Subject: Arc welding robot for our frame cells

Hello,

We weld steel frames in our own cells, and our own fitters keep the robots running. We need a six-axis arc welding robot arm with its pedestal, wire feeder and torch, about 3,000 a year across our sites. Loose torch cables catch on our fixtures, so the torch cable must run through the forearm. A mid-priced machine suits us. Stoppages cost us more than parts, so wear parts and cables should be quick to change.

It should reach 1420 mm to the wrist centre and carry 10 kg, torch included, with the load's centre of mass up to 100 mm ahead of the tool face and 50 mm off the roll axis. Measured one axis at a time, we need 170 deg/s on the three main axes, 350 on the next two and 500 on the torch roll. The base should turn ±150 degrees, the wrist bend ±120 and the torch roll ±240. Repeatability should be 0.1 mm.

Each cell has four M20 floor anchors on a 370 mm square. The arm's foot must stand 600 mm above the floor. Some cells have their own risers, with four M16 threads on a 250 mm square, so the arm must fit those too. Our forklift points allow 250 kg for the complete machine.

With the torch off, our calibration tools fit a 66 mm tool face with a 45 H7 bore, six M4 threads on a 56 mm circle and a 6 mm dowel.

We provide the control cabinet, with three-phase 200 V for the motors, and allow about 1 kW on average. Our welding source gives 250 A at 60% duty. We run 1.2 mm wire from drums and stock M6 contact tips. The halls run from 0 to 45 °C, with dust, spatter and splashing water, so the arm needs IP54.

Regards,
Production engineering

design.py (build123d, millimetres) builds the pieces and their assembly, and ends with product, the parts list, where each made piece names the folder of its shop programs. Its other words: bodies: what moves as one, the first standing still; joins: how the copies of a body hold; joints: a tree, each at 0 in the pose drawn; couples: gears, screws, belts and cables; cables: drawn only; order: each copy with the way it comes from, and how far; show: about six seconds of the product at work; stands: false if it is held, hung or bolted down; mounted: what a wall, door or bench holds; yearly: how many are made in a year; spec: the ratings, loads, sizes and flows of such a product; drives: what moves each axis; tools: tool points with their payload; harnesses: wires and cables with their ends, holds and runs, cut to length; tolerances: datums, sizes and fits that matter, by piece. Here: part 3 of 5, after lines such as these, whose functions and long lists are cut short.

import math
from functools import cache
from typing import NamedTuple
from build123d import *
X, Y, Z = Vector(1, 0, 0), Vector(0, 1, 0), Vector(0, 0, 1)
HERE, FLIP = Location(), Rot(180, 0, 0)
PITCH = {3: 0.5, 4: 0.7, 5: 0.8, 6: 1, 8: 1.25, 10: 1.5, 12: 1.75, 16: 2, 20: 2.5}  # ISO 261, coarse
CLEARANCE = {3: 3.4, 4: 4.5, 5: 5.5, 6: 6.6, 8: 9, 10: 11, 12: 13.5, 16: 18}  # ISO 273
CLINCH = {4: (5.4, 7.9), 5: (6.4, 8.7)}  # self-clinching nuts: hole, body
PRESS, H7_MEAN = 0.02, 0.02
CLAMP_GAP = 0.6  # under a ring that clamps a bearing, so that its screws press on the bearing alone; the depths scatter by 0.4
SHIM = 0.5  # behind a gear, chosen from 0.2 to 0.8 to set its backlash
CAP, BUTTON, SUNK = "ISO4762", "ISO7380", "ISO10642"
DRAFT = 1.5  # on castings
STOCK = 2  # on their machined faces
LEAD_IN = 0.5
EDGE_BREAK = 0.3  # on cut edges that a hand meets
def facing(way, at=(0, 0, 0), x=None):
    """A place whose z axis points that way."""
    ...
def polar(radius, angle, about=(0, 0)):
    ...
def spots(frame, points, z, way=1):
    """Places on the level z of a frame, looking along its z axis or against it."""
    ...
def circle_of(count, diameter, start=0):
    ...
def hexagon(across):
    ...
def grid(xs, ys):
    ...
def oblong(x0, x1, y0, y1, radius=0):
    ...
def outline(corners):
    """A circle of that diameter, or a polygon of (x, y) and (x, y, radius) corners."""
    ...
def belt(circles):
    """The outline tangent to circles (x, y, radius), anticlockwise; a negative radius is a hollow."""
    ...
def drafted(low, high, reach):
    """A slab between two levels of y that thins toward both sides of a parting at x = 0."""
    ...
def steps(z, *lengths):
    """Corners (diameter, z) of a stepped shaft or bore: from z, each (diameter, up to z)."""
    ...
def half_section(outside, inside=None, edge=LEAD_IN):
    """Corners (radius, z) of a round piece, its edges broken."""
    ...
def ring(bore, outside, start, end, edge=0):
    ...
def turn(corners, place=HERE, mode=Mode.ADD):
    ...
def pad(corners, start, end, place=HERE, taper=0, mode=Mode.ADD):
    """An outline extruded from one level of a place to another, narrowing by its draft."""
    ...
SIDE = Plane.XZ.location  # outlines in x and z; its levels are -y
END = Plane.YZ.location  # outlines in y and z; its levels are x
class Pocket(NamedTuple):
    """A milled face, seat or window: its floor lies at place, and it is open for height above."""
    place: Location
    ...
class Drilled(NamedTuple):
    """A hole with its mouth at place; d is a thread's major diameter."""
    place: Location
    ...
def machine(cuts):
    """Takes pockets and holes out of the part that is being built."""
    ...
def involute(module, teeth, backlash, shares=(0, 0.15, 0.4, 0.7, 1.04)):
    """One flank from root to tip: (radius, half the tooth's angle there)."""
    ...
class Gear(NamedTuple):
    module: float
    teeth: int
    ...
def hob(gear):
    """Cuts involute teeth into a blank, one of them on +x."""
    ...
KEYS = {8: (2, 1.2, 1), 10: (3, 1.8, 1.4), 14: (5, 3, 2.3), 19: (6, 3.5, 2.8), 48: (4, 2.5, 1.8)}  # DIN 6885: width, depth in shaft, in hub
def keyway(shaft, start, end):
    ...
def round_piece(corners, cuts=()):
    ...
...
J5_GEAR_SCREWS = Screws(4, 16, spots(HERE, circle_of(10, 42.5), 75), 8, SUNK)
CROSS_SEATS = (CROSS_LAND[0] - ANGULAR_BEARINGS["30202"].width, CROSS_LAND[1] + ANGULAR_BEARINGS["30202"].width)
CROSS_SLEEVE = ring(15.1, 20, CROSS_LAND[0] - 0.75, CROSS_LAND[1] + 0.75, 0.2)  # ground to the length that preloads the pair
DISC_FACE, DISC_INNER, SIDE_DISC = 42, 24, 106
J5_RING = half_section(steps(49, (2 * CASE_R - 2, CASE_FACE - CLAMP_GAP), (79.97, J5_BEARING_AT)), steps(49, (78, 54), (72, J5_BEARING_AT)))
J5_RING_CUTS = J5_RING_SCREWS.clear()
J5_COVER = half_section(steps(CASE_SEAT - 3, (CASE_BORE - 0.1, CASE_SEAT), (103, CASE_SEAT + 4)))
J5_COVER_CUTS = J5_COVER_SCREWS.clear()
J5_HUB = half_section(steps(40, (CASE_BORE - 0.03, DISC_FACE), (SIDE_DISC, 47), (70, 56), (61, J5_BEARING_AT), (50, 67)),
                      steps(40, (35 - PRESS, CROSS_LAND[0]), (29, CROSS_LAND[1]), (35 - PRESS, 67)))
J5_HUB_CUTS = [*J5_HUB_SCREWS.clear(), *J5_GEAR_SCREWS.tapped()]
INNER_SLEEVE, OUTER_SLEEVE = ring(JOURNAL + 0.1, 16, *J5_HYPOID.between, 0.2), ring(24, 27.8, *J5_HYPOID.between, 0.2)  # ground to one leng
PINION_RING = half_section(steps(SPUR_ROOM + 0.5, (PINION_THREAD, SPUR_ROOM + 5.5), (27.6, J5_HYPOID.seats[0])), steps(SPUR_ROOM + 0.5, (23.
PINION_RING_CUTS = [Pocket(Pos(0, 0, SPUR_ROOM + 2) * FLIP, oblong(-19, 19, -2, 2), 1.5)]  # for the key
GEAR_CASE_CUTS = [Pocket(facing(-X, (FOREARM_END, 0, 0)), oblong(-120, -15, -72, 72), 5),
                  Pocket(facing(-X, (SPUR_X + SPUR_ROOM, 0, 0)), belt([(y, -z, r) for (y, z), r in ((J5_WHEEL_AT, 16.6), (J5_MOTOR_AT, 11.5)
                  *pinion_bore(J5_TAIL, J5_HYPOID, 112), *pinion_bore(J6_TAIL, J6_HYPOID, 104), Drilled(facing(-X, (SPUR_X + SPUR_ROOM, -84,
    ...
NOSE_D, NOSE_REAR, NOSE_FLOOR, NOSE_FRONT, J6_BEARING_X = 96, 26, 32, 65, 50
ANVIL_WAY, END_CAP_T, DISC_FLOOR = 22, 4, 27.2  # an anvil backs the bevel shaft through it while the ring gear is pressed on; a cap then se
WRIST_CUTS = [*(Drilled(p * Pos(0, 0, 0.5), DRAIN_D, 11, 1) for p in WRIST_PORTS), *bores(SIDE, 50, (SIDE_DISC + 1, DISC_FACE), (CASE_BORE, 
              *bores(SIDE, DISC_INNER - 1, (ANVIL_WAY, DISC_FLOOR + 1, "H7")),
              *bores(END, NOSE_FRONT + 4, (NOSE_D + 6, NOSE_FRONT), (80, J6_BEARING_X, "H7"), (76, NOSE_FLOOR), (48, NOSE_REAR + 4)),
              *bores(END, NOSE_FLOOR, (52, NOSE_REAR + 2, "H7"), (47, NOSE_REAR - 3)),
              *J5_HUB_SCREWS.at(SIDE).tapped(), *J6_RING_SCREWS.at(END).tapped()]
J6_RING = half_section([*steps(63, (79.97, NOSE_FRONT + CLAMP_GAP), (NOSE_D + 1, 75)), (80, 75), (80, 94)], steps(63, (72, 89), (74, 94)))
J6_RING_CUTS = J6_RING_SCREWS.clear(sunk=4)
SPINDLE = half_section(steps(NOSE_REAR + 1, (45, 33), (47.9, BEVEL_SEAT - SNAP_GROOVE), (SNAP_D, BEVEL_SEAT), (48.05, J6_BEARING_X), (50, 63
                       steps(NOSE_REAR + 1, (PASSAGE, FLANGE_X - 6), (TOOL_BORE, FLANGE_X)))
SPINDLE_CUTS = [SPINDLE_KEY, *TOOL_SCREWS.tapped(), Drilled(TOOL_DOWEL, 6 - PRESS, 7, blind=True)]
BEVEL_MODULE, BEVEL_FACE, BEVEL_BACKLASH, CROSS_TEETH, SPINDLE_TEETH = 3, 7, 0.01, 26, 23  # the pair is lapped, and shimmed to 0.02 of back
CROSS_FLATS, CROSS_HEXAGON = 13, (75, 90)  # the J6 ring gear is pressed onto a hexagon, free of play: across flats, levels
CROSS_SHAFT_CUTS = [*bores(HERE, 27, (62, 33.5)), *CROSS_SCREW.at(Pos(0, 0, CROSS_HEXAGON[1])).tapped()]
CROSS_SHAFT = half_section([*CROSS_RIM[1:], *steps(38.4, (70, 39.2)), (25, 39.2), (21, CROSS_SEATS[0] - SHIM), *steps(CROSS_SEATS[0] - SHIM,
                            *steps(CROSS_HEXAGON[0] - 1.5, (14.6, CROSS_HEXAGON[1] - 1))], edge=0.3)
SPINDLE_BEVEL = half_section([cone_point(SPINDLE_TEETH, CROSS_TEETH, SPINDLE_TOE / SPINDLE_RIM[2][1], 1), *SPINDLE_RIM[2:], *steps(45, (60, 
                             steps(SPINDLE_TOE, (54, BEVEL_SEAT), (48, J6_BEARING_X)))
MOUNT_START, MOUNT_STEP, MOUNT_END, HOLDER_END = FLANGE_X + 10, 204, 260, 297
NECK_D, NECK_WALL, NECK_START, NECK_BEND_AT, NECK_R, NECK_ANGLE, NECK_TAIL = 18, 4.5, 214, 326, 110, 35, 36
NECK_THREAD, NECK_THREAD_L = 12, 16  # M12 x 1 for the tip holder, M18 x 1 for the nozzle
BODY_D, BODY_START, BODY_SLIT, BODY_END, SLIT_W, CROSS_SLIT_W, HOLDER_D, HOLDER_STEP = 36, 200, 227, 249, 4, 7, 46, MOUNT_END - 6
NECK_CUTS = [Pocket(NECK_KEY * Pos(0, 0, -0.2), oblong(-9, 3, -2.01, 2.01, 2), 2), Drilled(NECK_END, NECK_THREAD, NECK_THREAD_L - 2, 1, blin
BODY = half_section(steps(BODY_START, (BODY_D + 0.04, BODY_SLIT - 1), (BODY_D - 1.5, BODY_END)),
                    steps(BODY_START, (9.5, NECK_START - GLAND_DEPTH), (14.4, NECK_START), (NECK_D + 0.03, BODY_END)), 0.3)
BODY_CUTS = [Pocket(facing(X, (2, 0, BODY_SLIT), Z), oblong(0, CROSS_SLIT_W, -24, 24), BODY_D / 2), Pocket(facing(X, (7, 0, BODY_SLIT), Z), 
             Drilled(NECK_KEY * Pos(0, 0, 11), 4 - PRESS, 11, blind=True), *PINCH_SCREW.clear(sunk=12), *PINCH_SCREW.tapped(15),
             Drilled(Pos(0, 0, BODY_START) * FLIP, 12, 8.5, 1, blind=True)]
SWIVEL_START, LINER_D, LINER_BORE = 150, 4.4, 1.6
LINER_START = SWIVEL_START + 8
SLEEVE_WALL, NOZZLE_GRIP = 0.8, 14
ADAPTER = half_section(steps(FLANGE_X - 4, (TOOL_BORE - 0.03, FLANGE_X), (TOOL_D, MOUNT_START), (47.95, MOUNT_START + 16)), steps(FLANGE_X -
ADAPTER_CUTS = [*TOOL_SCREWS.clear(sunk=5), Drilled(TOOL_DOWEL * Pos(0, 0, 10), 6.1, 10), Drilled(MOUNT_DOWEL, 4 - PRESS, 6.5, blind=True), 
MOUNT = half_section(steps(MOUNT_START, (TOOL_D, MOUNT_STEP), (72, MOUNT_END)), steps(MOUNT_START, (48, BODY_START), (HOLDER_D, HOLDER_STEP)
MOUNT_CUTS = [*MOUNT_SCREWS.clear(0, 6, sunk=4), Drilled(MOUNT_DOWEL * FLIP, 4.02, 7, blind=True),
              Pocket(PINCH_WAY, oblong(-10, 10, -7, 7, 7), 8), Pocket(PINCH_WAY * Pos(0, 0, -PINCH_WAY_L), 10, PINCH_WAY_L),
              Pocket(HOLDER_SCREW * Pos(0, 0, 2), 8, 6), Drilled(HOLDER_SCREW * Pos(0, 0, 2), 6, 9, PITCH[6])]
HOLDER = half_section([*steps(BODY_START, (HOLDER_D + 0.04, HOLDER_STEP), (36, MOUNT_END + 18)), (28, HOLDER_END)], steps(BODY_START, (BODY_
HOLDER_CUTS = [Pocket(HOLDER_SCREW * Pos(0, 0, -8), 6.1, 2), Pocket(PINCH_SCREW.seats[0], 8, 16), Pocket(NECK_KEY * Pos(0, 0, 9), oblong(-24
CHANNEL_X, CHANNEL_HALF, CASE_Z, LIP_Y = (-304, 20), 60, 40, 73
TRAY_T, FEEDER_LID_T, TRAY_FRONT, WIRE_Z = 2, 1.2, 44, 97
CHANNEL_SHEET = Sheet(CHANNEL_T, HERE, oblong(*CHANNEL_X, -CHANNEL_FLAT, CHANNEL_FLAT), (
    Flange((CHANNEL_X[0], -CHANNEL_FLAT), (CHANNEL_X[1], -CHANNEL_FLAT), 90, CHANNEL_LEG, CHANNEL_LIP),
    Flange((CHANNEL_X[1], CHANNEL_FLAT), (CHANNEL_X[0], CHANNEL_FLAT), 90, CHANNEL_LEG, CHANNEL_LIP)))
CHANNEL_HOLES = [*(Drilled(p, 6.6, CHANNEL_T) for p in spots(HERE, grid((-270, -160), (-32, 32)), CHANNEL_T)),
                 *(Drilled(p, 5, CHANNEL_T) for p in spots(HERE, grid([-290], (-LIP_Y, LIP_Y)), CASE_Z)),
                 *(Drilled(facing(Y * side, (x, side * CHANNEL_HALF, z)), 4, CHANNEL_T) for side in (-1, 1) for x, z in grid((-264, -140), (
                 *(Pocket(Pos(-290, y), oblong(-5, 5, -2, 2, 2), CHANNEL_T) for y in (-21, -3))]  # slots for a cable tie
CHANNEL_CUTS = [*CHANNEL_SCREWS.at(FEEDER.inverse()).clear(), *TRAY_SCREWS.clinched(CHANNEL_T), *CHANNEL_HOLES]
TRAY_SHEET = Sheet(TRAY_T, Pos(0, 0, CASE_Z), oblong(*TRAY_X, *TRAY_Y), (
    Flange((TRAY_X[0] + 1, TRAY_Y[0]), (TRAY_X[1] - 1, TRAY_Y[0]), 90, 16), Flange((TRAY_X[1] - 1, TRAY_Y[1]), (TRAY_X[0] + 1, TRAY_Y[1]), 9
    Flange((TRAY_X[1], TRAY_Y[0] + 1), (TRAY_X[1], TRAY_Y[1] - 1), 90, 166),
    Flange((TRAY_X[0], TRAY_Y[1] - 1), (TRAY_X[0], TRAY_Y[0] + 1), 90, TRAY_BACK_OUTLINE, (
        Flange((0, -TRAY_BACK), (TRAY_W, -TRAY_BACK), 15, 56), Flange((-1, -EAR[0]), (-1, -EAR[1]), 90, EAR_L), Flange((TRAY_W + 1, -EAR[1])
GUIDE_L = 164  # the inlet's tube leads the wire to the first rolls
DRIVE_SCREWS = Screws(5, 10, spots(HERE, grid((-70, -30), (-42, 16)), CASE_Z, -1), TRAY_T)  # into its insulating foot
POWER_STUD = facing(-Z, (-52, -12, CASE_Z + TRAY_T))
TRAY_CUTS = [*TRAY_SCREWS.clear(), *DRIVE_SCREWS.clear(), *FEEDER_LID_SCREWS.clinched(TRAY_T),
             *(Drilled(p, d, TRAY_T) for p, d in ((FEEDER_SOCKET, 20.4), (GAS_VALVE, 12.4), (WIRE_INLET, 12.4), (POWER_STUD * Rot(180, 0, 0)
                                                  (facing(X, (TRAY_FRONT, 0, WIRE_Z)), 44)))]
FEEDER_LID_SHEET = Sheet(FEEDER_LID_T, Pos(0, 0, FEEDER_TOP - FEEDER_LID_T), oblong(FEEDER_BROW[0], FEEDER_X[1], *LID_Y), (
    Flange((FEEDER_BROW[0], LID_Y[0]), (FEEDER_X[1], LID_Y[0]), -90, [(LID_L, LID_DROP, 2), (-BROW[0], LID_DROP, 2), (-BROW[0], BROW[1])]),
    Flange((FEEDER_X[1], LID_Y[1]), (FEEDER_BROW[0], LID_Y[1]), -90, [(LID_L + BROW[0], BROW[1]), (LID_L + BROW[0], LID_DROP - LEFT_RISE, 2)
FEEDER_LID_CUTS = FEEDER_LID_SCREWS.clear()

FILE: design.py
def make_j4_rear_cap():
    return round_piece(J4_CAP, J4_CAP_CUTS)


def make_j4_cable_pipe():
    return round_piece(J4_PIPE, J4_PIPE_CUTS)


# ---------------------------------------------------------------- forearm

def forearm_half(y):
    return FOREARM_HALF - abs(y - FOREARM_PARTING) * math.tan(math.radians(DRAFT))


@cache
def forearm_outside():
    half, tip, wall = FOREARM_HALF, forearm_half(FOREARM_BACK), FOREARM_HALF - FOREARM_WALL
    with BuildPart() as forearm:
        pad([(FOREARM_BACK, -tip, 8), (FOREARM_PARTING, -half), (-20, -half + 0.3, 12), (TUNNEL_R, -34, 44), (TUNNEL_R, 34, 44), (-20, half - 0.3, 12),
             (FOREARM_PARTING, half), (FOREARM_BACK, tip, 8)], ROOT_X - 5, FOREARM_END + 5, END)
        rim = [(SEAM * Pos(x, 0, STOCK)).position for x in (0, SEAM_L - STOCK)]
        pad([(ROOT_X - 4, FOREARM_PARTING), (ROOT_X - 3, -52), (rim[0].X - 4, -52), (rim[0].X, rim[0].Y), (rim[1].X, rim[1].Y), (rim[1].X + 0.5, -110), (FOREARM_END + 1.5, -110),
             (FOREARM_END + 3.5, FOREARM_PARTING), (FOREARM_END + 3.4, -28), (422, -21, 6), (416, 20, 20), (384, 50), (ROOT_X - 2, 50)], -70, 70, mode=Mode.INTERSECT)
        turn(ROOT_BLEND, END, Mode.SUBTRACT)
        with BuildPart(mode=Mode.SUBTRACT):  # the motors' room, between the ribs for the cover's screws
            pad(oblong(ROOM_REAR - 2, BULKHEAD_X - 0.5, -wall, wall, 6), 110, -ROOM_FLOOR, SIDE, 1)
            for seat in SIDE_COVER_SCREWS.seats:
                x, _, z = (seat * Pos(0, 0, -10)).position
                pad(belt([(x, z + math.copysign(2.8, z), 8), (x, 1.3 * z, 16)]), -ROOM_FLOOR, 110, SIDE, 0.6, Mode.SUBTRACT)
            pad(oblong(J6_MOTOR_X - 2, BRACKET_END + 2, -44, 45, 4), -ROOM_FLOOR, STOCK - BRACKET_SEAT, SIDE, 10, Mode.SUBTRACT)
    return forearm.part


@cache
def forearm_core():
    """The torch cable's tunnel, with a bay in which the wrist's leads turn to their grommet."""
    inner = TUNNEL_R - FOREARM_WALL
    with BuildPart() as core:
        pad([(-29, -30, 8), (-12, -46, 12), (inner, -29, 36), (inner, 29, 36), (-12, 40, 20), (-29, 22, 8)], ROOM_REAR - 4, 460, END)
        pad(PIPE_BORE - 2 * STOCK, ROOT_X - 40, ROOM_REAR, END)
        pad(oblong(ROOM_REAR + 2, J6_MOTOR_X - 8, -4, 43, 12), 8, -ROOM_FLOOR - FOREARM_WALL, SIDE)
    return core.part


def make_forearm():
    with BuildPart() as forearm:
        add(forearm_outside())
        add(forearm_core(), mode=Mode.SUBTRACT)
        machine(FOREARM_CUTS)
    return forearm.part


COVER_ROWS = [(205, -72, 30), (235, -95, 30), (270, -104, 27), (310, -106, 22), (360, -106, 17), (430, -106, 12), (500, -106, 8)]  # x, back, corner


@cache
def side_cover_body(wall):
    """In the frame of its seam."""
    with BuildPart() as cover:
        sections = []
        for x, back, corner in COVER_ROWS:
            root, tip = FOREARM_HALF - wall, forearm_half(back) - wall
            sections.append(SEAM.inverse() * END * Pos(0, 0, x) * outline(
                [(FOREARM_PARTING, -root), (FOREARM_PARTING, root), (back + wall, tip, corner - wall), (back + wall, -tip, corner - wall)]))
        loft(sections)
        pad(oblong(0.5 + wall, SEAM_L - wall, -80, 80), -wall, 70, taper=3, mode=Mode.INTERSECT)
        for x, y in grid(SCALLOPS, (-SCALLOP_Z, SCALLOP_Z)):
            loft([Pos(0, 0, z) * belt([(x, y, 4.2 + wall + z / 70), (x, 1.4 * y, 12 + wall + z / 12)]) for z in (COVER_FLANGE - 3 * wall, 70)], mode=Mode.SUBTRACT)
    return cover.part


def make_forearm_cover():
    with BuildPart() as cover:
        add(side_cover_body(0))
        add(side_cover_body(2.5), mode=Mode.SUBTRACT)
        machine(SIDE_COVER_SCREWS.at(SEAM.inverse()).clear())
    return cover.part


def make_forearm_gasket():
    return sheet_piece(GASKET_SHEET, GASKET_CUTS)


def make_j6_motor_bracket():
    with BuildPart() as bracket:
        pad(BRACKET_OUTLINE, J6_MOTOR_X, BRACKET_END, END)
        machine(BRACKET_CUTS)
    return bracket.part


def make_j6_gear_lid():
    with BuildPart() as lid:
        pad(LID_OUTLINE, BRACKET_END, BRACKET_END + LID_T, END)
        pad(WHEEL_ROOM - 0.03, BRACKET_END, BRACKET_END - PILOT, SHAFT_LINE)
        chamfer(lid.faces().sort_by(Axis.X)[0].edges(), LEAD_IN)
        machine(LID_CUTS)
    return lid.part


def make_j6_drive_shaft():
    return round_piece(DRIVE_SHAFT, DRIVE_SHAFT_CUTS)


def make_wrist_pinion():
    return gear_piece(spur_blank(WRIST_PINION), WRIST_PINION, SPUR_BORE)


def make_wrist_wheel():
    return gear_piece(spur_blank(WRIST_WHEEL), WRIST_WHEEL, SPUR_BORE)


def make_j5_wheel():
    return gear_piece(spur_blank(J5_WHEEL, STUB), J5_WHEEL, STUB)


def make_j6_wheel():
    return gear_piece(spur_blank(WRIST_WHEEL, STUB), WRIST_WHEEL, STUB)


def make_inner_bearing_sleeve():
    return round_piece(INNER_SLEEVE)


def make_outer_bearing_sleeve():
    return round_piece(OUTER_SLEEVE)


def make_pinion_clamp_ring():
    return round_piece(PINION_RING, PINION_RING_CUTS)


# ---------------------------------------------------------------- wrist

@cache
def gear_case_casting():
    plan = belt([(FOREARM_L, 0, CASE_R + 0.5), (FOREARM_END - 20, 0, forearm_half(-CASE_PARTING))])
    with BuildPart() as case:
        pad(plan, CASE_PARTING, -FOREARM_BACK, SIDE, DRAFT)
        fillet(case.faces().sort_by(Axis.Y)[0].edges(), 5)
        pad(plan, CASE_PARTING, 25, SIDE, DRAFT)
        pad([(FOREARM_END - 1.5, -31), (FOREARM_END - 3, -CASE_PARTING), (FOREARM_END - 2, -120), (720, -120), (720, -CASE_NECK), (552, -CASE_NECK, 16), (532, -56, 12),
             (CASE_LIP + 3, -54, 3), (CASE_LIP + 1.5, -31)], -70, 70, mode=Mode.INTERSECT)
        pad(2 * CASE_R - 0.5, CASE_NECK + 2, CASE_FACE - STOCK, J5_AXIS, DRAFT)
        pad(70, CASE_FACE - STOCK, CASE_PARTING, J5_AXIS, 2, Mode.SUBTRACT)
        pad(CASE_BORE - 2 * STOCK, -FOREARM_BACK, CASE_PARTING, J5_AXIS, 2, Mode.SUBTRACT)
    return case.part


def make_wrist_gear_case():
    with BuildPart() as case:
        add(gear_case_casting())
        machine(GEAR_CASE_CUTS)
    return case.part


@cache
def wrist_casting():
    with BuildPart() as wrist:
        for frame, radius, rear, front, edge in ((SIDE, SIDE_DISC / 2, DISC_INNER - 1, DISC_FACE + 3.5, 5), (END, NOSE_D / 2, NOSE_REAR - 1.5, NOSE_FRONT + 3.5, 10)):
            with BuildPart():  # a drum, its two faces drafted from the parting
                turn([(0, rear - 0.2), (radius, rear - 0.2, edge), (radius, front + 1), (0, front + 1)], frame)
                pad(drafted(rear, front, 55), -60, 60, frame * END, mode=Mode.INTERSECT)
    return wrist.part


def wrist_core():
    """The J6 bore, less its machining stock, and a print."""
    with BuildPart() as core:
        turn([(0, NOSE_REAR + 8), (36, NOSE_REAR + 8, 3), (36, NOSE_FRONT + 30), (0, NOSE_FRONT + 31)], END)
    return core.part


def make_wrist_housing():
    with BuildPart() as wrist:
        add(wrist_casting())
        machine(WRIST_CUTS)
    return wrist.part


def make_j5_hub():
    return round_piece(J5_HUB, J5_HUB_CUTS)


def make_bevel_shaft_sleeve():
    return round_piece(CROSS_SLEEVE)


def make_j5_bearing_ring():
    return round_piece(J5_RING, J5_RING_CUTS)


def make_j5_cover():
    return round_piece(J5_COVER, J5_COVER_CUTS)


def make_j6_bearing_ring():
    return round_piece(J6_RING, J6_RING_CUTS)


def make_tool_flange():
    return round_piece(SPINDLE, SPINDLE_CUTS)


def bevel_gap(teeth, mate):
    """Corners of the gap on +x of a straight bevel gear, on its back cone; the flanks run from them to the apex."""
    angle = math.atan2(teeth, mate)
    virtual = teeth / math.cos(angle)
    flank = [polar(r, 180 / virtual - a) for r, a in involute(BEVEL_MODULE, virtual, BEVEL_BACKLASH, [1.04 * (k / 12) ** 1.3 for k in range(13)])]
    flank.append((flank[-1][0] + 1, flank[-1][1] + 0.6))
    heel, outward = Vector(teeth, 0, mate) * (BEVEL_MODULE / 2), Vector(math.cos(angle), 0, -math.sin(angle))
    return [heel + outward * (u - BEVEL_MODULE * virtual / 2) + Y * v for u, v in [(u, -v) for u, v in flank[::-1]] + flank]


def mill_bevel(teeth, mate):
    gap = Solid.make_loft([Wire.make_polygon([p * share for p in bevel_gap(teeth, mate)]) for share in (0.75, 1.05)], ruled=True)
    add([Rot(0, 0, 360 * k / teeth) * gap for k in range(teeth)], mode=Mode.SUBTRACT)


def make_j6_bevel_shaft():
    with BuildPart() as shaft:
        turn(CROSS_SHAFT)
        mill_bevel(CROSS_TEETH, SPINDLE_TEETH)
        pad(outline(20) - outline(hexagon(CROSS_FLATS + PRESS)), CROSS_HEXAGON[0] - 1, CROSS_HEXAGON[1], mode=Mode.SUBTRACT)
        machine(CROSS_SHAFT_CUTS)
    return shaft.part


def make_j6_bevel_gear():
    with BuildPart() as gear:
        turn(SPINDLE_BEVEL)
        mill_bevel(SPINDLE_TEETH, CROSS_TEETH)
        keyway(48, NOSE_REAR, J6_BEARING_X)
    return gear.part


# ---------------------------------------------------------------- torch and feeder

def make_torch_adapter():
    return round_piece(ADAPTER, ADAPTER_CUTS)


def make_torch_mount():
    return round_piece(MOUNT, MOUNT_CUTS)


def make_neck_holder():
    return round_piece(HOLDER, HOLDER_CUTS)


def make_torch_body():
    return round_piece(BODY, BODY_CUTS)


def neck_tube(bore, outside, start, tail):
    with BuildPart() as tube:
        with BuildLine(Plane.XZ):
            Line((0, start), (0, NECK_BEND_AT))
            bend = CenterArc((-NECK_R, NECK_BEND_AT), NECK_R, 0, NECK_ANGLE)
            Line(bend @ 1, bend @ 1 + (bend % 1) * tail)
        with BuildSketch(Plane.XY.offset(start)):
            Circle(outside / 2)
            Circle(bore / 2, mode=Mode.SUBTRACT)
        sweep()
    return tube.part


def make_torch_neck():
    with BuildPart() as neck:
        add(neck_tube(NECK_D - 2 * NECK_WALL, NECK_D, NECK_START, NECK_TAIL))
        machine(NECK_CUTS)
    return neck.part


def make_feeder_bracket():
    return sheet_piece(CHANNEL_SHEET, CHANNEL_CUTS, EDGE_BREAK, CHANNEL_HOLES)


def make_feeder_tray():
    return sheet_piece(TRAY_SHEET, TRAY_CUTS, EDGE_BREAK)


def make_feeder_lid():
    return sheet_piece(FEEDER_LID_SHEET, FEEDER_LID_CUTS, EDGE_BREAK)


# ================================================================ bought pieces

HEADS = {3: (5.5, 2.5), 4: (7, 3), 5: (8.5, 4), 6: (10, 5), 8: (13, 6), 10: (16, 8), 16: (24, 14), 20: (30, 17)}  # ISO 4762: head, key


def make_screw(head, d, length):
    across, key = HEADS[d]
    tip = [(0, -length), (d / 2 - 0.4, -length), (d / 2, 0.4 - length)]
    crown = {CAP: [(d / 2, 0), (across / 2, 0), (across / 2, 0.9 * d), (across / 2 - 0.1 * d, d), (0, d)],
             BUTTON: [(d / 2, 0), (0.95 * d, 0), (0.95 * d, 0.1 * d), (0.7 * d, 0.4 * d), (0.4 * d, 0.55 * d), (0, 0.55 * d)],
             SUNK: [(d / 2, -0.62 * d), (1.12 * d, 0), (0, 0)]}[head]
    with BuildPart() as screw:
        turn(tip + crown)
        pad(hexagon(key if head == CAP else (d + 1) / 2), crown[-1][1], crown[-1][1] - d * (0.55 if head == CAP else 0.35), mode=Mode.SUBTRACT)
    return screw.part


def make_grub(d, length):
    with BuildPart() as grub:
        turn(half_section(steps(-length, (d, 0))))
        pad(hexagon(d / 2), 0, -length / 2, mode=Mode.SUBTRACT)
    return grub.part


def make_ring(bore, outside, width):
    return round_piece(ring(bore, outside, 0, width))


def make_clinch_nut(d):
    return round_piece(half_section(steps(-0.9, (CLINCH[d][0], 0), (CLINCH[d][1], 2)), steps(-0.9, (d, 2)), 0))


def make_cable_clip():
    """It lies on z = 0, its screw on the z axis, the cable along x."""
    with BuildPart() as clip:
        pad(oblong(-6, 6, -6, CLIP_REACH, 1), 0, 2)
        turn(ring(CLIP_BORE, CLIP_BORE + 4.5, -6.5, 6.5), END * Pos(CLIP_REACH, CLIP_RISE))
        pad(5.3, 0, 2, mode=Mode.SUBTRACT)
    return clip.part


def make_dowel(d):
    return round_piece(half_section(steps(0, (d, 12)), edge=0.3))


def make_key(width, length):
    with BuildPart() as key:
        with BuildSketch():
            SlotOverall(length, width)
        extrude(amount=width)
    return key.part


def make_o_ring(bore):
    with BuildPart() as cord:
        Torus((bore + CORD) / 2, CORD / 2)
    return cord.part


def make_circlip(bore, outside, groove):
    with BuildPart() as clip:
        turn(ring(bore, outside, 0.1, groove))
        pad([(0, 0), polar(outside, -14), polar(outside, 14)], 0, 2, mode=Mode.SUBTRACT)
    return clip.part


def make_seal(shaft, outside, width):
    """Its lip faces the oil at +z."""
    r, h = shaft / 2, (outside - shaft) / 2
    return round_piece([(r + a * h, b * width) for a, b in ((0.2, 0), (1, 0), (1, 0.9), (0.93, 1), (0.72, 1), (0.72, 0.3), (0.36, 0.3), (0.36, 0.92), (0.2, 0.92), (0, 0.72), (0, 0.66))])


BALL_BEARINGS = {"688": (8, 10.6, 16, 5), "6814": (70, 76, 90, 10)}  # bore, shoulder, outside, width
ROLLER_BEARINGS = {"J4": (80, 98, 120, 16), "Wrist": (50, 64.3, 80, 13)}  # bore, rollers' circle, outside, width


def make_ball_ring(size, outer):
    bore, shoulder, outside, width = BALL_BEARINGS[size]
    return round_piece(ring(shoulder + 0.1, outside, 0, width, 0.2) if outer else ring(bore, shoulder, 0, width, 0.2))


def make_angular_ring(size, outer):
    unit = ANGULAR_BEARINGS[size]
    levels = (0, unit.rings[0]) if outer else (unit.width - unit.rings[1], unit.width)
    race = [(unit.race[0] + (unit.race[1] - unit.race[0]) * z / unit.width + 0.06 * outer, z) for z in levels]
    return round_piece(half_section([(unit.outside, z) for z in levels], race, 0.2) if outer else half_section(race, [(unit.bore, z) for z in levels], 0.2))


def make_lock_nut():
    with BuildPart() as nut:
        turn(half_section([(22, 0), (22, NUT_W - 1.4), (17, NUT_W)], steps(0, (JOURNAL, NUT_W)), 0))
        for angle in range(0, 360, 90):
            pad(oblong(9, 12, -1.5, 1.5), 0, NUT_W, Rot(0, 0, angle), mode=Mode.SUBTRACT)
    return nut.part


def make_stop_buffer():
    with BuildPart() as buffer:
        pad(oblong(*[-BUFFER_W / 2, BUFFER_W / 2] * 2, 1), 0, BUFFER_T)
    return buffer.part


def make_end_cap():
    """Its hollow faces the grease at +z."""
    r = ANVIL_WAY / 2
    return round_piece([(0, 0), (r, 0), (r, END_CAP_T - 0.4), (r - 0.4, END_CAP_T), (r - 1.5, END_CAP_T), (r - 1.5, 1.2), (0, 1.2)])


def make_grommet():
    lip = GROMMET_HOLE + 5
    return round_piece(half_section(steps(-FOREARM_WALL - 2, (lip - 2, -FOREARM_WALL), (GROMMET_HOLE, 0), (lip, 2.5)), steps(-FOREARM_WALL - 2, (GROMMET_BORE, 2.5))))


def make_roller_ring(size, outer):
    bore, circle, outside, width = ROLLER_BEARINGS[size]
    r, back, h = circle / 2 + (0.05 if outer else 0), (outside if outer else bore) / 2, width / 4
    return round_piece([(back, 0), (r, 0), (r, h), (r + h, 2 * h), (r, 3 * h), (r, width), (back, width)])


def make_post(height):
    with BuildPart() as post:
        pad(hexagon(10), 0, height)
        pad(6, 0, -10)
        pad(6, height, height - 16, mode=Mode.SUBTRACT)
    return post.part


def make_eye_bolt():
    with BuildPart() as bolt:
        turn([(0, -13), (4, -13), (4, 0), (10, 0), (10, 3), (2.5, 6), (0, 6)])
        with Locations(Location((0, 0, 18.5), (90, 0, 0))):
            Torus(14, 4)
    return bolt.part


# ---------------------------------------------------------------- motors, reducers and gear sets

def motor_section(motor, share):
    half, flat = share * motor.side / 2, 0.21 * motor.side
    return [p for a in range(0, 360, 90) for p in ((*tuple(Vector(half, y).rotate(Axis.Z, a))[:2],) for y in (-flat, flat))]


def make_stator(motor):
    half, journal = motor.side / 2, motor.shaft + 3
    with BuildPart() as stator:
        pad(oblong(-half, half, -half, half, 0.09 * motor.side), 0, -motor.flange)
        pad(motor_section(motor, 1), -motor.flange, -motor.stator)
        turn(half_section(steps(-1, (motor.pilot[0] - 0.02, motor.pilot[1]))))
        turn(half_section(steps(-motor.stator, (journal + 0.06, 6 - motor.stator), (0.56 * motor.side + 1, -motor.flange), (journal + 0.06, 6)), edge=0), mode=Mode.SUBTRACT)
        machine([Drilled(p, motor.screw if motor is WRIST_MOTOR else CLEARANCE[motor.screw], motor.flange) for p in spots(HERE, motor.holes(), 0)])
    return stator.part


def make_rotor(motor):
    journal, (width, _, depth) = motor.shaft + 3, KEYS[motor.shaft]
    end = motor.reach - 0.2
    with BuildPart() as rotor:
        turn(half_section(steps(-motor.brake - 8, (journal, 6.05 - motor.stator), (0.56 * motor.side, -motor.flange - 0.05), (journal, motor.shoulder), (motor.shaft, end)), edge=0.3))
        pad(oblong(0, motor.shaft / 2 + depth - 0.2, -width / 2, width / 2), motor.shoulder + 1, end - 1)  # its key
        pad(motor.end_screw, end, end - 3 * motor.end_screw, mode=Mode.SUBTRACT)
    return rotor.part


ROUND_SOCKETS = {"M17 6": (17, 10), "M12 8": (12, 9), "M12 power 6": (12, 9), "M8 6": (8, 7)}  # thread, depth
FLAT_SOCKETS = {"Micro-Fit 2x3": (10.1, 7.1, 6), "Nano-Fit 2x3": (8.7, 6.7, 6)}

def make_brake(motor):
    with BuildPart() as brake:
        pad(motor_section(motor, 0.9), -motor.stator, -motor.brake)
        pad(motor.shaft + 4, -motor.stator, -motor.brake, mode=Mode.SUBTRACT)
        for plug, across, height in motor.sockets:
            mouth = motor.socket(across, height)
            if plug in FLAT_SOCKETS:
                length, width, depth = FLAT_SOCKETS[plug]
                pad(oblong(-length / 2, length / 2, -width / 2, width / 2), 0, -depth, mouth, mode=Mode.SUBTRACT)
            else:
                size, depth = ROUND_SOCKETS[plug]
                if height:
                    half = size / 2 + 2
                    pad(oblong(0.3 * motor.side - height, half, -half, half, half - 1), 0, -2 * depth, mouth)
                pad(outline(size) - outline(size - 3), 0, -depth, mouth, mode=Mode.SUBTRACT)
    return brake.part


def make_encoder(motor):
    radius = 0.2 * motor.side + 12
    return round_piece([(0, -motor.length), (radius - 1, -motor.length, 4), (radius, -motor.brake), (motor.shaft / 2 + 2, -motor.brake),
                        (motor.shaft / 2 + 2, -motor.brake - 9), (0, -motor.brake - 9)])


def o_ring_groove(bore, z, way):
    turn(oblong(bore / 2 - 0.35, bore / 2 + CORD + 0.35, z, z + way * GLAND_DEPTH), mode=Mode.SUBTRACT)


def main_bearings(diameter, start, end):
    """A carrier's outside with its two rows of balls, as (diameter, z)."""
    return [(diameter + rise, z + dz) for z in (start + 9, end - 10) for rise, dz in ((0, -4), (7, 0), (0, 4))]


def make_reducer_case(unit):
    bore = unit.carrier + 0.1
    with BuildPart() as case:
        turn(half_section(steps(REDUCER_GAP, (unit.nose, REDUCER_NOSE), (unit.outside - 0.02, unit.length)),
                          [(bore, REDUCER_GAP), *main_bearings(bore, REDUCER_GAP, unit.length), (bore, unit.length)]))
        o_ring_groove(unit.carrier + 6, unit.length, -1)
        machine(unit.case_screws.tapped())
    return case.part


def make_reducer_output(unit):
    end, hub = unit.length - 1, unit.motor_z - unit.motor.reach - 5
    with BuildPart() as output:
        turn(half_section([(unit.carrier - 0.02, 0), *main_bearings(unit.carrier - 0.02, REDUCER_GAP, unit.length), (unit.carrier - 0.02, end)],
                          steps(0, (19, hub), (unit.motor.shaft + 14, end))))
        o_ring_groove(unit.carrier - 10, 0, 1)
        machine(unit.output_screws.clear(sunk=end - unit.output_screws.grip))
    return output.part


def make_reducer_input(unit):
    floor, end = unit.motor_z - unit.motor.reach + 0.2, unit.motor_z - unit.motor.shoulder - 0.5
    with BuildPart() as gear:
        turn(half_section(steps(10, (17.5, floor - 4), (unit.motor.shaft + 12, end)), steps(10, (CLEARANCE[unit.draw_screw.d], floor), (unit.motor.shaft, end))))
        hob(Gear(1.25, 12, 10, 24))
        keyway(unit.motor.shaft, floor, end)
    return gear.part


def make_j1_reducer_case():
    under, top, bore = DECK_Z + 2, TURRET_Z + PILOT, J1_CARRIER + 0.1
    with BuildPart() as case:
        turn(half_section(steps(under, (J1_OUTSIDE, TURRET_Z), (J1_SPIGOT - 0.02, top)), [(bore, under), *main_bearings(bore, under, top), (bore, top)]))
        o_ring_groove(J1_CARRIER + 6, top, -1)
        machine(J1_CASE_SCREWS.clear(sunk=12))
    return case.part


def make_j1_reducer_carrier():
    outside = J1_CARRIER - 0.02
    with BuildPart() as carrier:
        turn(half_section([(outside, CARRIER_Z), *main_bearings(outside, DECK_Z + 2, TURRET_Z + PILOT), (outside, TURRET_Z + 2)],
                          [(76.1, CARRIER_Z), *main_bearings(76.1, DECK_Z + 2, TURRET_Z), (76.1, TURRET_Z + 2)]))
        o_ring_groove(84, CARRIER_Z, 1)
        machine(J1_CARRIER_SCREWS.tapped())
    return carrier.part


def make_j1_reducer_input():
    top = GEAR_ROOM_Z + 10
    return round_piece(half_section([(76, DECK_Z + 2), *main_bearings(76, DECK_Z + 2, TURRET_Z), (76, 283), *steps(283, (100, CENTRE_GEAR.start), (SLEEVE_D, top))],
                                    steps(DECK_Z + 2, (PIPE_D + 2, top))), CENTRE_GEAR_SCREWS.tapped(13))


def make_hypoid_pinion(pair):
    (start, end), pitch, root, over = pair.head, math.pi * pair.module, pair.to_tips - ROOT_PLAY, pair.tip / 2 + 0.2
    (root_rear, root_front), (tip_rear, tip_front) = pair.flanks(root), pair.flanks(over)
    with BuildPart() as pinion:
        pad(pair.tip, start, end)
        groove = sweep(Plane.XZ * outline([(root, root_front), (over, tip_front), (over, tip_rear + pitch), (root, root_rear + pitch)]),
                       Edge.make_helix(abs(pair.lead), abs(pair.lead), root, lefthand=pair.lead < 0), is_frenet=True, mode=Mode.PRIVATE)
        for k in range(math.floor(start / pitch) - pair.starts, math.ceil(end / pitch)):
            add(Pos(0, 0, k * pitch) * groove, mode=Mode.SUBTRACT)
        turn(half_section(steps(0.2, (STUB, pair.stub), (JOURNAL, pair.seats[1]), (17, pair.seats[1] + 3), (pair.tip - 0.2, start)), edge=0.3))
        machine([pair.key(), *END_SCREW.at(Rot(180, 0, 0)).tapped()])
    return pinion.part


def make_hypoid_ring(pair, tail, corners, cuts):
    """The teeth are what the pinion's thread leaves standing; tail: the pinion's place, seen from the ring."""
    inner, outer, step = pair.ring[0] / 2 + 0.4, pair.ring[1] / 2 - 0.4, 360 / pair.teeth
    radii, sections = [inner + (outer - inner) * k / 4 for k in range(5)], []
    for level in (pair.to_roots - (pair.to_roots - pair.to_tips) * k / 3 for k in range(4)):
        gaps = [pair.gap(r, level) for r in radii]
        rear, middle, front = ([Vector(*polar(r, last + (first + step - last) * t), level) for r, (first, last) in zip(radii, gaps)] for t in (0, 0.5, 1))
        sections.append(Wire([Edge.make_spline(rear), Edge.make_three_point_arc(rear[-1], middle[-1], front[-1]),
                              Edge.make_spline(front[::-1]), Edge.make_three_point_arc(front[0], middle[0], rear[0])]))
    tooth, axis = Solid.make_loft(sections), tail * Pos(0, -pair.offset, pair.centre) * END
    with BuildPart() as gear:
        turn(corners)
        machine(cuts)
        add([axis * Rot(0, 0, k * step) * tooth for k in range(pair.teeth)])
    return gear.part


def make_j4_ring_gear():
    (inner, outer), root, end = J4_HYPOID.ring, J4_WHEEL_AT[0] + J4_HYPOID.to_roots, J4_BEARING_X + 3 - CLAMP_GAP
    return make_hypoid_ring(J4_HYPOID, (FOREARM * END).inverse() * ELBOW * J4_TAIL,
                            half_section(steps(root, (outer, 162), (94, J4_BEARING_X - SHIM), (80, end)), steps(root, (inner, 158), (PIPE_D, end)), 0.3),
                            [*ROOT_SCREWS.clear(4, 13), *J4_GEAR_SCREWS.clear(4)])


def make_j5_ring_gear():
    (inner, outer), root, start = J5_HYPOID.ring, J5_LEVEL - J5_HYPOID.to_roots, 67 + CLAMP_GAP
    return make_hypoid_ring(J5_HYPOID, (WRIST * SIDE).inverse() * FOREARM * J5_TAIL,
                            half_section(steps(start, (50, 70 + SHIM), (61, 71), (72, 73.8), (outer, root)), steps(start, (32, 75), (inner, root)), 0.3), J5_GEAR_SCREWS.clear())


def make_j6_ring_gear():
    root, start, (seat, end) = J6_LEVEL - J6_HYPOID.to_roots, CROSS_SEATS[1] + SHIM, CROSS_HEXAGON
    return make_hypoid_ring(J6_HYPOID, (WRIST * SIDE).inverse() * FOREARM * J6_TAIL,
                            half_section(steps(start, (21, 71), (30, 76), (J6_HYPOID.ring[1], root), (24, end)), steps(start, (15, seat), (CROSS_FLATS - 1, end)), 0.3),
                            [Pocket(Pos(0, 0, seat), hexagon(CROSS_FLATS), end - seat)])


# ---------------------------------------------------------------- connectors, feeder and torch parts

HOOD_L, HOOD_HALF, GLAND_L, GLANDS = 90, 46.75, 24, (20, -20)


def make_connector_housing():
    with BuildPart() as housing:
        pad(oblong(-21.5, 21.5, -56.5, 56.5, 4), 0, 4)
        pad(oblong(-21.5, 21.5, -HOOD_HALF, HOOD_HALF, 4), 4, 26)
        pad(oblong(-17, 17, -42, 42, 3), 0, -18)  # the insert
        for end in (-1, 1):  # two locking levers
            for side in (-24.5, 21.5):
                pad([(end * y, z, 2) for y, z in ((24, 14), (36, 12), (57, 25), (57, 33), (34, 42), (25, 40), (32, 28))], side, side + 3, END)
            pad(8, -24.5, 24.5, END * Pos(end * 58, 29))
        machine(CONNECTOR_SCREWS.at(CONNECTOR.inverse()).clear())
    return housing.part


def make_connector_hood():
    with BuildPart() as hood:
        pad([(-HOOD_HALF, 26), (HOOD_HALF, 26), (HOOD_HALF, 70, 20), (41, HOOD_L, 4), (-44, HOOD_L, 4)], -21.5, 21.5, END)
        for y in GLANDS:
            pad(hexagon(28), HOOD_L, HOOD_L + 6, Pos(0, y))
            pad(24, HOOD_L + 6, HOOD_L + GLAND_L, Pos(0, y))
            pad(hexagon(27), HOOD_L + 10, HOOD_L + 19, Pos(0, y))
    return hood.part


def make_battery_box():
    with BuildPart() as box:
        pad(oblong(-42, 42, -42, 42, 6), 0, 4)
        pad(oblong(-37, 37, -37, 37, 18), -BATTERY_IN, BATTERY_OUT)
        fillet(box.faces().sort_by(Axis.Z)[-1].edges(), 3)
        pad(12, BATTERY_OUT, BATTERY_OUT + 3)  # the lid's screw
        machine(BATTERY_SCREWS.at(BATTERY.inverse()).clear())
    return box.part


def make_bulkhead(thread, body, length, inside):
    """A socket or fitting that a nut holds in a panel."""
    with BuildPart() as fitting:
        turn(half_section(steps(-inside, (thread, 0), (body, length))))
        pad(hexagon(max(body, thread + 4) + 0.5), 0, 4)
    return fitting.part


def make_wire_inlet():
    with BuildPart() as inlet:
        add(make_bulkhead(*BULKHEADS["Wire inlet"]))
        pad(6, 0, -GUIDE_L)
        pad(2, GUIDE_L, -GUIDE_L, mode=Mode.SUBTRACT)
    return inlet.part


def make_panel_nut(thread):
    with BuildPart() as nut:
        pad(hexagon(thread + 4), 0, 4)
        pad(thread, 0, 4, mode=Mode.SUBTRACT)
    return nut.part


def make_wire_drive():
    """Four-roll drive on an insulating foot, its geared motor and the gas valve behind, the power stud below."""
    floor = CASE_Z + TRAY_T
    with BuildPart() as drive:
        pad(oblong(-80, -20, -52, 26, 4), floor, floor + 14)
        pad(oblong(-100, 10, floor + 14, 150, 10), 12, 40, SIDE)
        pad(64, -170, -100, END * Pos(-44, 128))
        pad(oblong(-14, 10, WIRE_Z - 20, WIRE_Z + 20, 4), -18, 12, SIDE)
        for x, z in grid((-76, -38), (WIRE_Z - 15.6, WIRE_Z + 15.6)):
            pad(30, -6, 12, SIDE * Pos(x, z))
        for x in (-76, -38):
            pad(16, 150, 182, Pos(x, -26))  # pressure knobs
        pad(30, -130, -100, END * Pos(-26, 76))
        pad(18, 0, 14, POWER_STUD)
        machine(DRIVE_SCREWS.tapped())
    return drive.part


def make_neck_sleeve():
    return neck_tube(NECK_D, NECK_D + 2 * SLEEVE_WALL, HOLDER_END, NECK_TAIL - NOZZLE_GRIP)


def make_neck_liner():
    return neck_tube(LINER_BORE, LINER_D, LINER_START, NECK_TAIL + 7)


def make_swivel_stem():
    """The neck's liner ends behind its funnel; the gas passes beside it."""
    start, end = SWIVEL_START + 4, BODY_START + 8
    with BuildPart() as stem:
        pad(hexagon(24), BODY_START - 8, BODY_START)
        pad(12, BODY_START - 8, BODY_START, mode=Mode.SUBTRACT)
        turn(half_section([(16, start), *main_bearings(16, start, BODY_START - 8), *steps(BODY_START - 9, (16, BODY_START - 1), (12, end))],
                          [(LINER_D, start), *steps(start + 3, (2, LINER_START), (LINER_D + 0.1, LINER_START + 3)), *steps(LINER_START + 8, (8.5, end))], 0.3))
        machine([Drilled(p, 2, 13) for p in spots(HERE, circle_of(3, 7.4), start, -1)])
    return stem.part


def make_swivel_sleeve():
    start, end = SWIVEL_START + 4, BODY_START - 9
    return round_piece(half_section(steps(SWIVEL_START, (30, end)), [*steps(SWIVEL_START, (5, start - 2), (10, start - 0.1)), (16.1, start - 0.1), *main_bearings(16.1, start, end + 1), (16.1, end)], 0.3))


def make_gas_nozzle():
    return round_piece(half_section([(23, -NOZZLE_GRIP), (23, 22), (18, 40)], [(NECK_D, -NOZZLE_GRIP), (NECK_D, 0), (16, 0), (16, 22), (15, 40)]))


def make_tip_holder():
    return round_piece(half_section([*steps(-12, (NECK_THREAD, 0), (14.5, 1.5), (12, 10)), (9, 14)], [(8, -12), (8, 3.5), *steps(6, (LINER_D + 0.1, 7), (6, 14))], 0.3),
                       [Drilled(Rot(0, 0, a) * facing(X, (6, 0, 3)), 2.5, 6) for a in range(0, 360, 90)])


def make_contact_tip():
    return round_piece(half_section([*steps(7, (6, 14), (8, 34)), (4, 41)], steps(7, (1.3, 41)), 0.2))


# ================================================================ parts list

YELLOW, GREY, DARK = "#ecc30c paint", "#7d8184 paint", "#4c4f53 paint"
A356, AL, S235, DC01, C45, GEAR_STEEL = "aluminium A356", "aluminium 6061-T6", "mild steel S235", "steel DC01", "steel C45", "case-hardening steel 16MnCr5"
MADE = {
    (S235, GREY): ["Floor plate", "Column", "Rib", "Top plate", "Connector plate"],
    ("cast iron", GREY): ["Base"],
    (A356, YELLOW): ["Turret", "Lower arm", "Elbow housing", "Forearm", "Wrist gear case", "Wrist housing"],
    ("aluminium A380", YELLOW): ["Forearm cover"],
    ("PC-ABS V0", "#ecc30c plastic"): ["Turret cover", "J3 motor cover"],
    (DC01, YELLOW): ["Cable guard", "Arm cable cover", "J4 motor cover"],
    (DC01, DARK): ["Feeder bracket", "Feeder tray"],
    (DC01, "#606366 paint"): ["Feeder lid"],
    (DC01, "zinc steel"): ["Base cable bracket", "Turret cable bracket", "Elbow cable bracket", "Cover angle"],
    (AL, YELLOW): ["J4 gear pan", "J4 pinion carrier", "J4 bearing ring", "J4 rear cap", "J5 cover"],
    (C45, YELLOW): ["J5 bearing ring"],
    (AL, "aluminium"): ["Cover stay", "J6 motor bracket", "J6 gear lid"],
    (AL, "black anodised"): ["J6 bearing ring", "Torch adapter", "Torch mount"],
    (C45, "blackened steel"): ["J1 cable pipe", "J4 cable pipe", "J4 hub", "J5 hub", "J6 drive shaft", "Tool flange", "J1 stop pin"],
    (GEAR_STEEL, "ground steel"): ["J1 centre gear", "J1 pinion", "J4 pinion", "J4 wheel", "Wrist pinion", "Wrist wheel", "J6 bevel shaft", "J6 bevel gear", "J5 wheel", "J6 wheel"],
    ("phenolic laminate", "black plastic"): ["Neck holder"],
    ("copper", "copper"): ["Torch neck"],
    ("brass C360", "brass"): ["Torch body"],
    (C45, "bright steel"): ["J4 bearing sleeve", "Inner bearing sleeve", "Outer bearing sleeve", "Bevel shaft sleeve", "Pinion clamp ring"],
    ("rubber", "black rubber"): ["Forearm gasket"],
}
PIECES = {name: {"folder": name.lower().replace(" ", "_"), "material": material, "finish": finish} for (material, finish), names in MADE.items() for name in names}


def point(frame, *at):
    return [round(v, 3) for v in (frame * Pos(*at or (0, 0, 0))).position]


def way(frame, *direction):
    return [round(v, 6) for v in ((frame * Pos(*direction or (0, 0, 1))).position - frame.position).normalized()]


def threads(cuts):
    return [{"male": False, "d": c.d, "pitch": c.pitch, "from": point(c.place), "to": point(c.place, 0, 0, -c.depth)} for c in cuts]


def thread(male, d, pitch, start, end):
    return [{"male": male, "d": d, "pitch": pitch, "from": [0, 0, start], "to": [0, 0, end]}]


def buy(name, bought, material=None, finish=None, grams=None, **more):
    PIECES[name] = {k: v for k, v in {"bought": bought, "material": material, "finish": finish, "grams": grams, **more}.items() if v}


MOTORS = {"Main": MAIN_MOTOR, "J3": ELBOW_MOTOR, "J4": ROLL_MOTOR, "Wrist": WRIST_MOTOR}
for size, unit in MOTORS.items():
    tapped_flange = [Drilled(p, 4, unit.flange, PITCH[4]) for p in spots(HERE, unit.holes(), 0)] * (unit is WRIST_MOTOR)
    buy(f"{size} motor stator", unit.name, "steel", "black paint", unit.grams[0], threads=threads(tapped_flange))
    buy(f"{size} motor rotor", unit.name, "steel", "bright steel", unit.grams[1],
        threads=thread(False, unit.end_screw, PITCH[unit.end_screw], unit.reach - 0.2, unit.reach - 0.2 - 3 * unit.end_screw))
    buy(f"{size} motor brake", unit.name, "steel", "black paint", unit.grams[2])
    buy(f"{size} motor encoder", unit.name, "PBT-GF30", "#c8281e plastic", unit.grams[3])
for axis, unit in (("J2", J2_REDUCER), ("J3", J3_REDUCER)):
    buy(f"{axis} reducer case", unit.name, "alloy steel", "blackened steel", unit.grams[0], threads=threads(unit.case_screws.tapped()))
    buy(f"{axis} reducer output", unit.name, "alloy steel", "grey steel", unit.grams[1])
    buy(f"{axis} reducer input gear", unit.name, "alloy steel", "ground steel", unit.grams[2])
J1_UNIT = "hollow cycloidal reducer size 50, 32.54 to 1, with main bearings, output seal and input sleeve"
buy("J1 reducer case", J1_UNIT, "alloy steel", "#30363a paint", 6500)
buy("J1 reducer carrier", J1_UNIT, "alloy steel", "grey steel", 8100, threads=threads(J1_CARRIER_SCREWS.tapped()))
buy("J1 reducer input sleeve", J1_UNIT, "alloy steel", "ground steel", 1300, threads=threads(CENTRE_GEAR_SCREWS.tapped(13)))
for axis, unit in (("J4", J4_HYPOID), ("J5", J5_HYPOID), ("J6", J6_HYPOID)):
    name = f"hypoid gear pair {unit.starts} to {unit.teeth}, module {unit.module}, offset {abs(unit.offset)}, case-hardened and lapped to drawing"
    buy(f"{axis} ring gear", name, "alloy steel", "ground steel", unit.grams[0])
    buy(f"{axis} hypoid pinion", name, "alloy steel", "ground steel", unit.grams[1],
        threads=threads(END_SCREW.at(Rot(180, 0, 0)).tapped()) + thread(True, JOURNAL, 1, unit.stub, unit.seats[0] + 0.5))
for size, unit in ANGULAR_BEARINGS.items():
    for part, grams in zip(("outer", "inner"), unit.grams):
        buy(f"Bearing {size} {part} ring", unit.name, "bearing steel", "ground steel", grams)
buy("Lock nut, thread lock", "bearing lock nut DIN981 KM1, M12x1, steel", C45, "bright steel", 7, threads=thread(False, JOURNAL, 1, 0, NUT_W))
for part, share in (("outer", 0.58), ("inner", 0.42)):
    buy(f"Bearing 688 {part} ring", "BEARING 688")
    buy(f"Bearing 6814 {part} ring", "ball bearing 6814, 70 x 90 x 10", "bearing steel", "ground steel", round(135 * share))
    buy(f"J4 roller bearing {part} ring", "crossed roller bearing 80 x 120 x 16, split outer ring, 42.1 kN", "bearing steel", "ground steel", round(700 * share))
    buy(f"Wrist roller bearing {part} ring", "crossed roller bearing 50 x 80 x 13, split outer ring, 20.9 kN", "bearing steel", "ground steel", round(270 * share))
SEALS = {"Pipe seal": (60, 80, 8), "J4 seal": (100, 115, 9), "J5 seal": (70, 78, 5), "J6 seal": (66, 74, 5), "J6 rear seal": (45, 52, 4), "Drive shaft seal": (10, 14, 3)}
# The J6 seal is moulded to order; the others are stock sizes.
for name, (shaft, outside, width) in SEALS.items():
    buy(name, f"rotary shaft seal {shaft} x {outside} x {width}, type A, nbr", "rubber", "black rubber", round((outside ** 2 - shaft ** 2) * width / 580))
buy("End cap", f"end cap seal {ANVIL_WAY} x {END_CAP_T}, type VK, nbr on a steel cup", "rubber", "black rubber", 3)
for bore in (10, 84, 100, 108, 124, 176):
    buy(f"O ring {bore}", f"ORING {bore}x{CORD}")
WASHERS = {3: (3.2, 14, 1), 6: (6.4, 25, 2)}
for d, (bore, outside, width) in WASHERS.items():
    buy(f"End washer M{d}", f"large washer {bore} x {outside} x {width}, steel", S235, "zinc steel")
for width, length in ((2, 8), (3, 8), (3, 14), (4, 10)):
    buy(f"Key {width}x{width}x{length}", f"parallel key DIN6885 A {width} x {width} x {length}, steel C45", C45, "bright steel")
SHIMS = {15: 21, 50: 62, 80: 90}
for bore, outside in SHIMS.items():
    buy(f"Shim {bore}", f"shim ring {bore} x {outside} x {SHIM}, steel", S235, "bright steel")
buy("Shaft circlip", "shaft circlip, snap ring SW 48 x 1.5, groove 46.5 x 1.6", "spring steel", "blackened spring steel", flexible=True)
buy("Spacer", "spacer sleeve 8.1 x 10.5 x 5, steel", S235, "bright steel")
buy("Earth lock washer", "serrated lock washer DIN6798 A 5.3, steel", "spring steel", "zinc steel")
COVER_WASHERS = {4: (4.3, 9, 0.8), 5: (5.3, 10, 1), 6: (6.4, 12, 1.6)}
for d in COVER_WASHERS:
    buy(f"Cover washer M{d}", f"ISO7089 M{d}")
for d in CLINCH:
    buy(f"Clinch nut M{d}", f"CLINCH M{d}")
buy("Cable clip", "rubber-lined P-clip DIN3016, 15 mm, for M5", S235, "zinc steel", 9)
buy("Flange dowel", "ISO2338 6x12")
buy("Dowel", "ISO2338 4x12")
buy("Set screw, thread lock", "ISO4026 M6x8")
buy("Grease plug", "taper screw plug DIN906 M12x1.5, steel, hexagon socket 6", S235, "blackened steel", 7, threads=thread(True, PLUG_D, PLUG_PITCH, 0, -PLUG_L))
buy("Drain plug", "taper screw plug DIN906 M8x1, steel, hexagon socket 4", S235, "blackened steel", 3, threads=thread(True, DRAIN_D, 1, 0, -DRAIN_L))
buy("Eye bolt", "eye bolt DIN580 M8, 140 kg, steel C15E, zinc-plated", S235, "zinc steel", 55, threads=thread(True, 8, PITCH[8], 0, -13))
buy("Stop buffer", "buffer pad 15 x 15 x 6, polyurethane 95 Shore A", "TPU", "black plastic", 2)
buy("Grommet", "split rubber grommet for a 26 mm hole, 26 x 11, 6 mm panel", "rubber", "black rubber", 6)
for name, height in (("Cover post", POST_H), ("Bracket post", CLAMP_H), ("Guard post", GUARD_POST_H)):
    buy(name, f"hexagon standoff M6 x {height}, male and female, steel", S235, "zinc steel", threads=thread(True, 6, 1, 0, -10) + thread(False, 6, 1, height, height - 16))
buy("Connector housing", "heavy-duty modular connector size 16B, 250 V: 6 contacts of 40 A, 30 of 10 A, a screened module of 36 and earth; two levers, hood with two glands",
    "aluminium A380", "#a9adb0 paint", 380)
buy("Connector hood", PIECES["Connector housing"]["bought"], "aluminium A380", "#9a9ea0 paint", 520)
buy("Battery box", "encoder backup battery box with four 1.5 V D cells, 6 V, and a 0.5 A resettable fuse", "ABS", "dark grey plastic", 680)
BULKHEADS = {"Welding socket": (20, 26, 30, 22), "Feeder socket": (20, 24, 22, 14), "Gas fitting": (12, 14, 18, 16), "Wire inlet": (12, 18, 40, 30)}
for name, bought, material, finish in (("Welding socket", "welding cable panel socket 35 to 50 mm2, 400 A, insulated", "brass", "black plastic"),
                                       ("Feeder socket", "circular panel socket, 7 pins, 10 A", "zinc", "#4a4c40 paint"),
                                       ("Gas fitting", "bulkhead push-in fitting for 6 mm hose", "brass", "nickel"), ("Wire inlet", "wire conduit quick coupling with guide tube, insulated", "brass", "black plastic")):
    buy(name, bought, material, finish, threads=thread(True, BULKHEADS[name][0], 1, 0, -BULKHEADS[name][3]))
for d in (12, 20):
    buy(f"Panel nut M{d}", f"panel nut M{d}x1, brass", "brass", "nickel", threads=thread(False, d, 1, 0, 4))
buy("Wire drive", "four-roll wire drive 24 V 80 W with encoder, gas valve, power stud and torch socket", "aluminium A380", "aluminium", 3200, threads=threads(DRIVE_SCREWS.tapped()))
buy("Gas nozzle", "screw-on gas nozzle 15 mm, insulated", "copper", "copper", threads=thread(False, NECK_D, 1, -NOZZLE_GRIP, 0))
buy("Neck sleeve", "insulating sleeve 18 x 0.8, silicone on glass braid, 250 C", "silicone", "black rubber")
buy("Neck liner", "neck liner 1.6 x 4.4 for 1.2 mm wire, insulated steel spiral, cut to length", "spring steel", "bright steel", 20, flexible=True)
SWIVEL = "rotary coupling for a coaxial torch cable, 350 A, gas-tight, insulated, with wire guide"
buy("Swivel stem", SWIVEL, "brass", "brass", 80, threads=thread(True, 12, 1, BODY_START, BODY_START + 8))
buy("Swivel sleeve", SWIVEL, "brass", "black plastic", 130)
buy("Tip holder", "contact tip holder M6 with gas diffuser", "brass", "brass", threads=thread(False, 6, 1, 14, 6) + thread(True, NECK_THREAD, 1, 0, -12))
buy("Contact tip", "contact tip M6 for 1.2 mm wire", "copper", "copper", threads=thread(True, 6, 1, 14, 7))


# ================================================================ assembly, in the order of building

# Bought journals, seals, dowels and clinch nuts are drawn at their nominal size, without the oversize by which they press
PLACES, JOINS = {}, []
BODIES = {"base": []}


def copy_of(body, piece, place):
    PLACES.setdefault(piece, []).append(place)
    BODIES.setdefault(body, []).append(name := f"{piece}-{len(PLACES[piece])}")
    return name


def put(body, piece, place, side=(0, 0, 1), travel=60, **joins):
    """One step: a copy comes from a side of its own place; joins: press="Turret-1"."""
    name = copy_of(body, piece, place)
    JOINS.extend([name, other, kind] for kind, other in joins.items())
    return {"put": [name], "from": way(place, *side), "travel": travel}


def group(name, inner, frame, *moves):
    """Built aside, then brought in along moves, which are counted from its place outward."""
    return [{"group": name, "steps": [{"put": inner[0]["put"]}, *inner[1:]]},
            {"put": ["@" + name], "path": [[round(v * Vector(move).length, 4) for v in way(frame, *move)] for move in moves]}]


def screw_in(body, screws, frame, aside=None, on_washer=None):
    """aside: the move by which screws that lie deep in the work come to their holes; on_washer: the name of screws that bear on one."""
    piece = (on_washer or {CAP: "Cap screw", BUTTON: "Button screw", SUNK: "Countersunk screw"}[screws.head]) + f" M{screws.d}x{screws.length}"
    if not on_washer:  # it also seals the threads that open into a gear room
        piece += ", thread lock"
    buy(piece, f"{screws.head} M{screws.d}x{screws.length}", finish="zinc steel" if screws.head == BUTTON else "blackened steel")
    sides = {}
    for seat in screws.seats:
        sides.setdefault(tuple(round(v, 5) for v in way(frame * seat)), []).append(copy_of(body, piece, frame * seat))
    if aside:
        return [{"put": names, "path": [[v * screws.length for v in side], [100 * v for v in way(frame, *aside)]]} for side, names in sides.items()]
    return [{"put": names, "from": list(side), "travel": screws.length + 2} for side, names in sides.items()]


def clinch(body, screws, frame, thickness, sheet):
    return [put(body, f"Clinch nut M{screws.d}", frame * seat * Pos(0, 0, -screws.grip - thickness) * FLIP, travel=30, press=sheet) for seat in screws.seats]


def bearing(size, outer, inner, place, side=1, travel=40, seat=None, shaft=None):
    rings = [copy_of(outer, f"{size} outer ring", place), copy_of(inner, f"{size} inner ring", place)]
    JOINS.extend([ring, other, "press"] for ring, other in zip(rings, (seat, shaft)) if other)
    return {"put": rings, "from": way(place, 0, 0, side), "travel": travel}


def o_ring(body, bore, frame, z, side):
    return put(body, f"O ring {bore}", frame * Pos(0, 0, z - side * GLAND_DEPTH / 2), (0, 0, side), 70)


def end_screw(body, face, screws=END_SCREW):
    return [put(body, f"End washer M{screws.d}", face), *screw_in(body, screws, face)]


def servo(size, body, rotor, place, angle=0):
    return {"put": [*(copy_of(body, f"{size} motor {part}", place) for part in ("stator", "brake", "encoder")),
                    copy_of(rotor, f"{size} motor rotor", place * Rot(0, 0, angle))]}


def geared_servo(size, body, rotor, place, angle, pinion):
    seat = place * Rot(0, 0, angle) * Pos(0, 0, MOTORS[size].shoulder)
    return [servo(size, body, rotor, place, angle), put(rotor, pinion, seat), *end_screw(rotor, seat * Pos(0, 0, SPUR_W))]


def bulkhead(body, piece, place, panel, tail=0):
    return [put(body, piece, place, travel=60 + tail), put(body, f"Panel nut M{BULKHEADS[piece][0]}", place * Pos(0, 0, -panel - 4), (0, 0, -1), 35 + tail)]


def reducer(axis, unit, case_body, seat, case_seat):
    return [*group(f"{axis} reducer", [{"put": [copy_of(case_body, f"{axis} reducer case", case_seat), copy_of("lower arm", f"{axis} reducer output", seat)]},
                                       o_ring("lower arm", unit.carrier - 10, seat, 0, -1), o_ring(case_body, unit.carrier + 6, case_seat, unit.length, 1)], seat, (0, 0, 60)),
            *screw_in("lower arm", unit.output_screws, seat)]


def reducer_drive(axis, size, unit, body, seat, place):
    """The case screws, then the motor with the reducer's input gear."""
    gear = place * Pos(0, 0, unit.motor_z) * FLIP
    return [*screw_in(body, unit.case_screws, seat),
            *group(f"{axis} motor", [servo(size, body, f"{axis} rotor", place), put(f"{axis} rotor", f"{axis} reducer input gear", gear, (0, 0, -1)),
                                     *screw_in(f"{axis} rotor", unit.draw_screw, gear)], place, (0, 0, -100))]


def keyed_wheel(shaft, tail, wheel):
    return [put(shaft, wheel, tail, (0, 0, -1)), *end_screw(shaft, tail * FLIP)]


def nut_and_key(shaft, pair, tail):
    return [put(shaft, "Lock nut, thread lock", tail * Pos(0, 0, pair.seats[0] - NUT_W), (0, 0, -1)), put(shaft, f"Key 3x3x{pair.stub - 2}", tail * pair.key().place)]
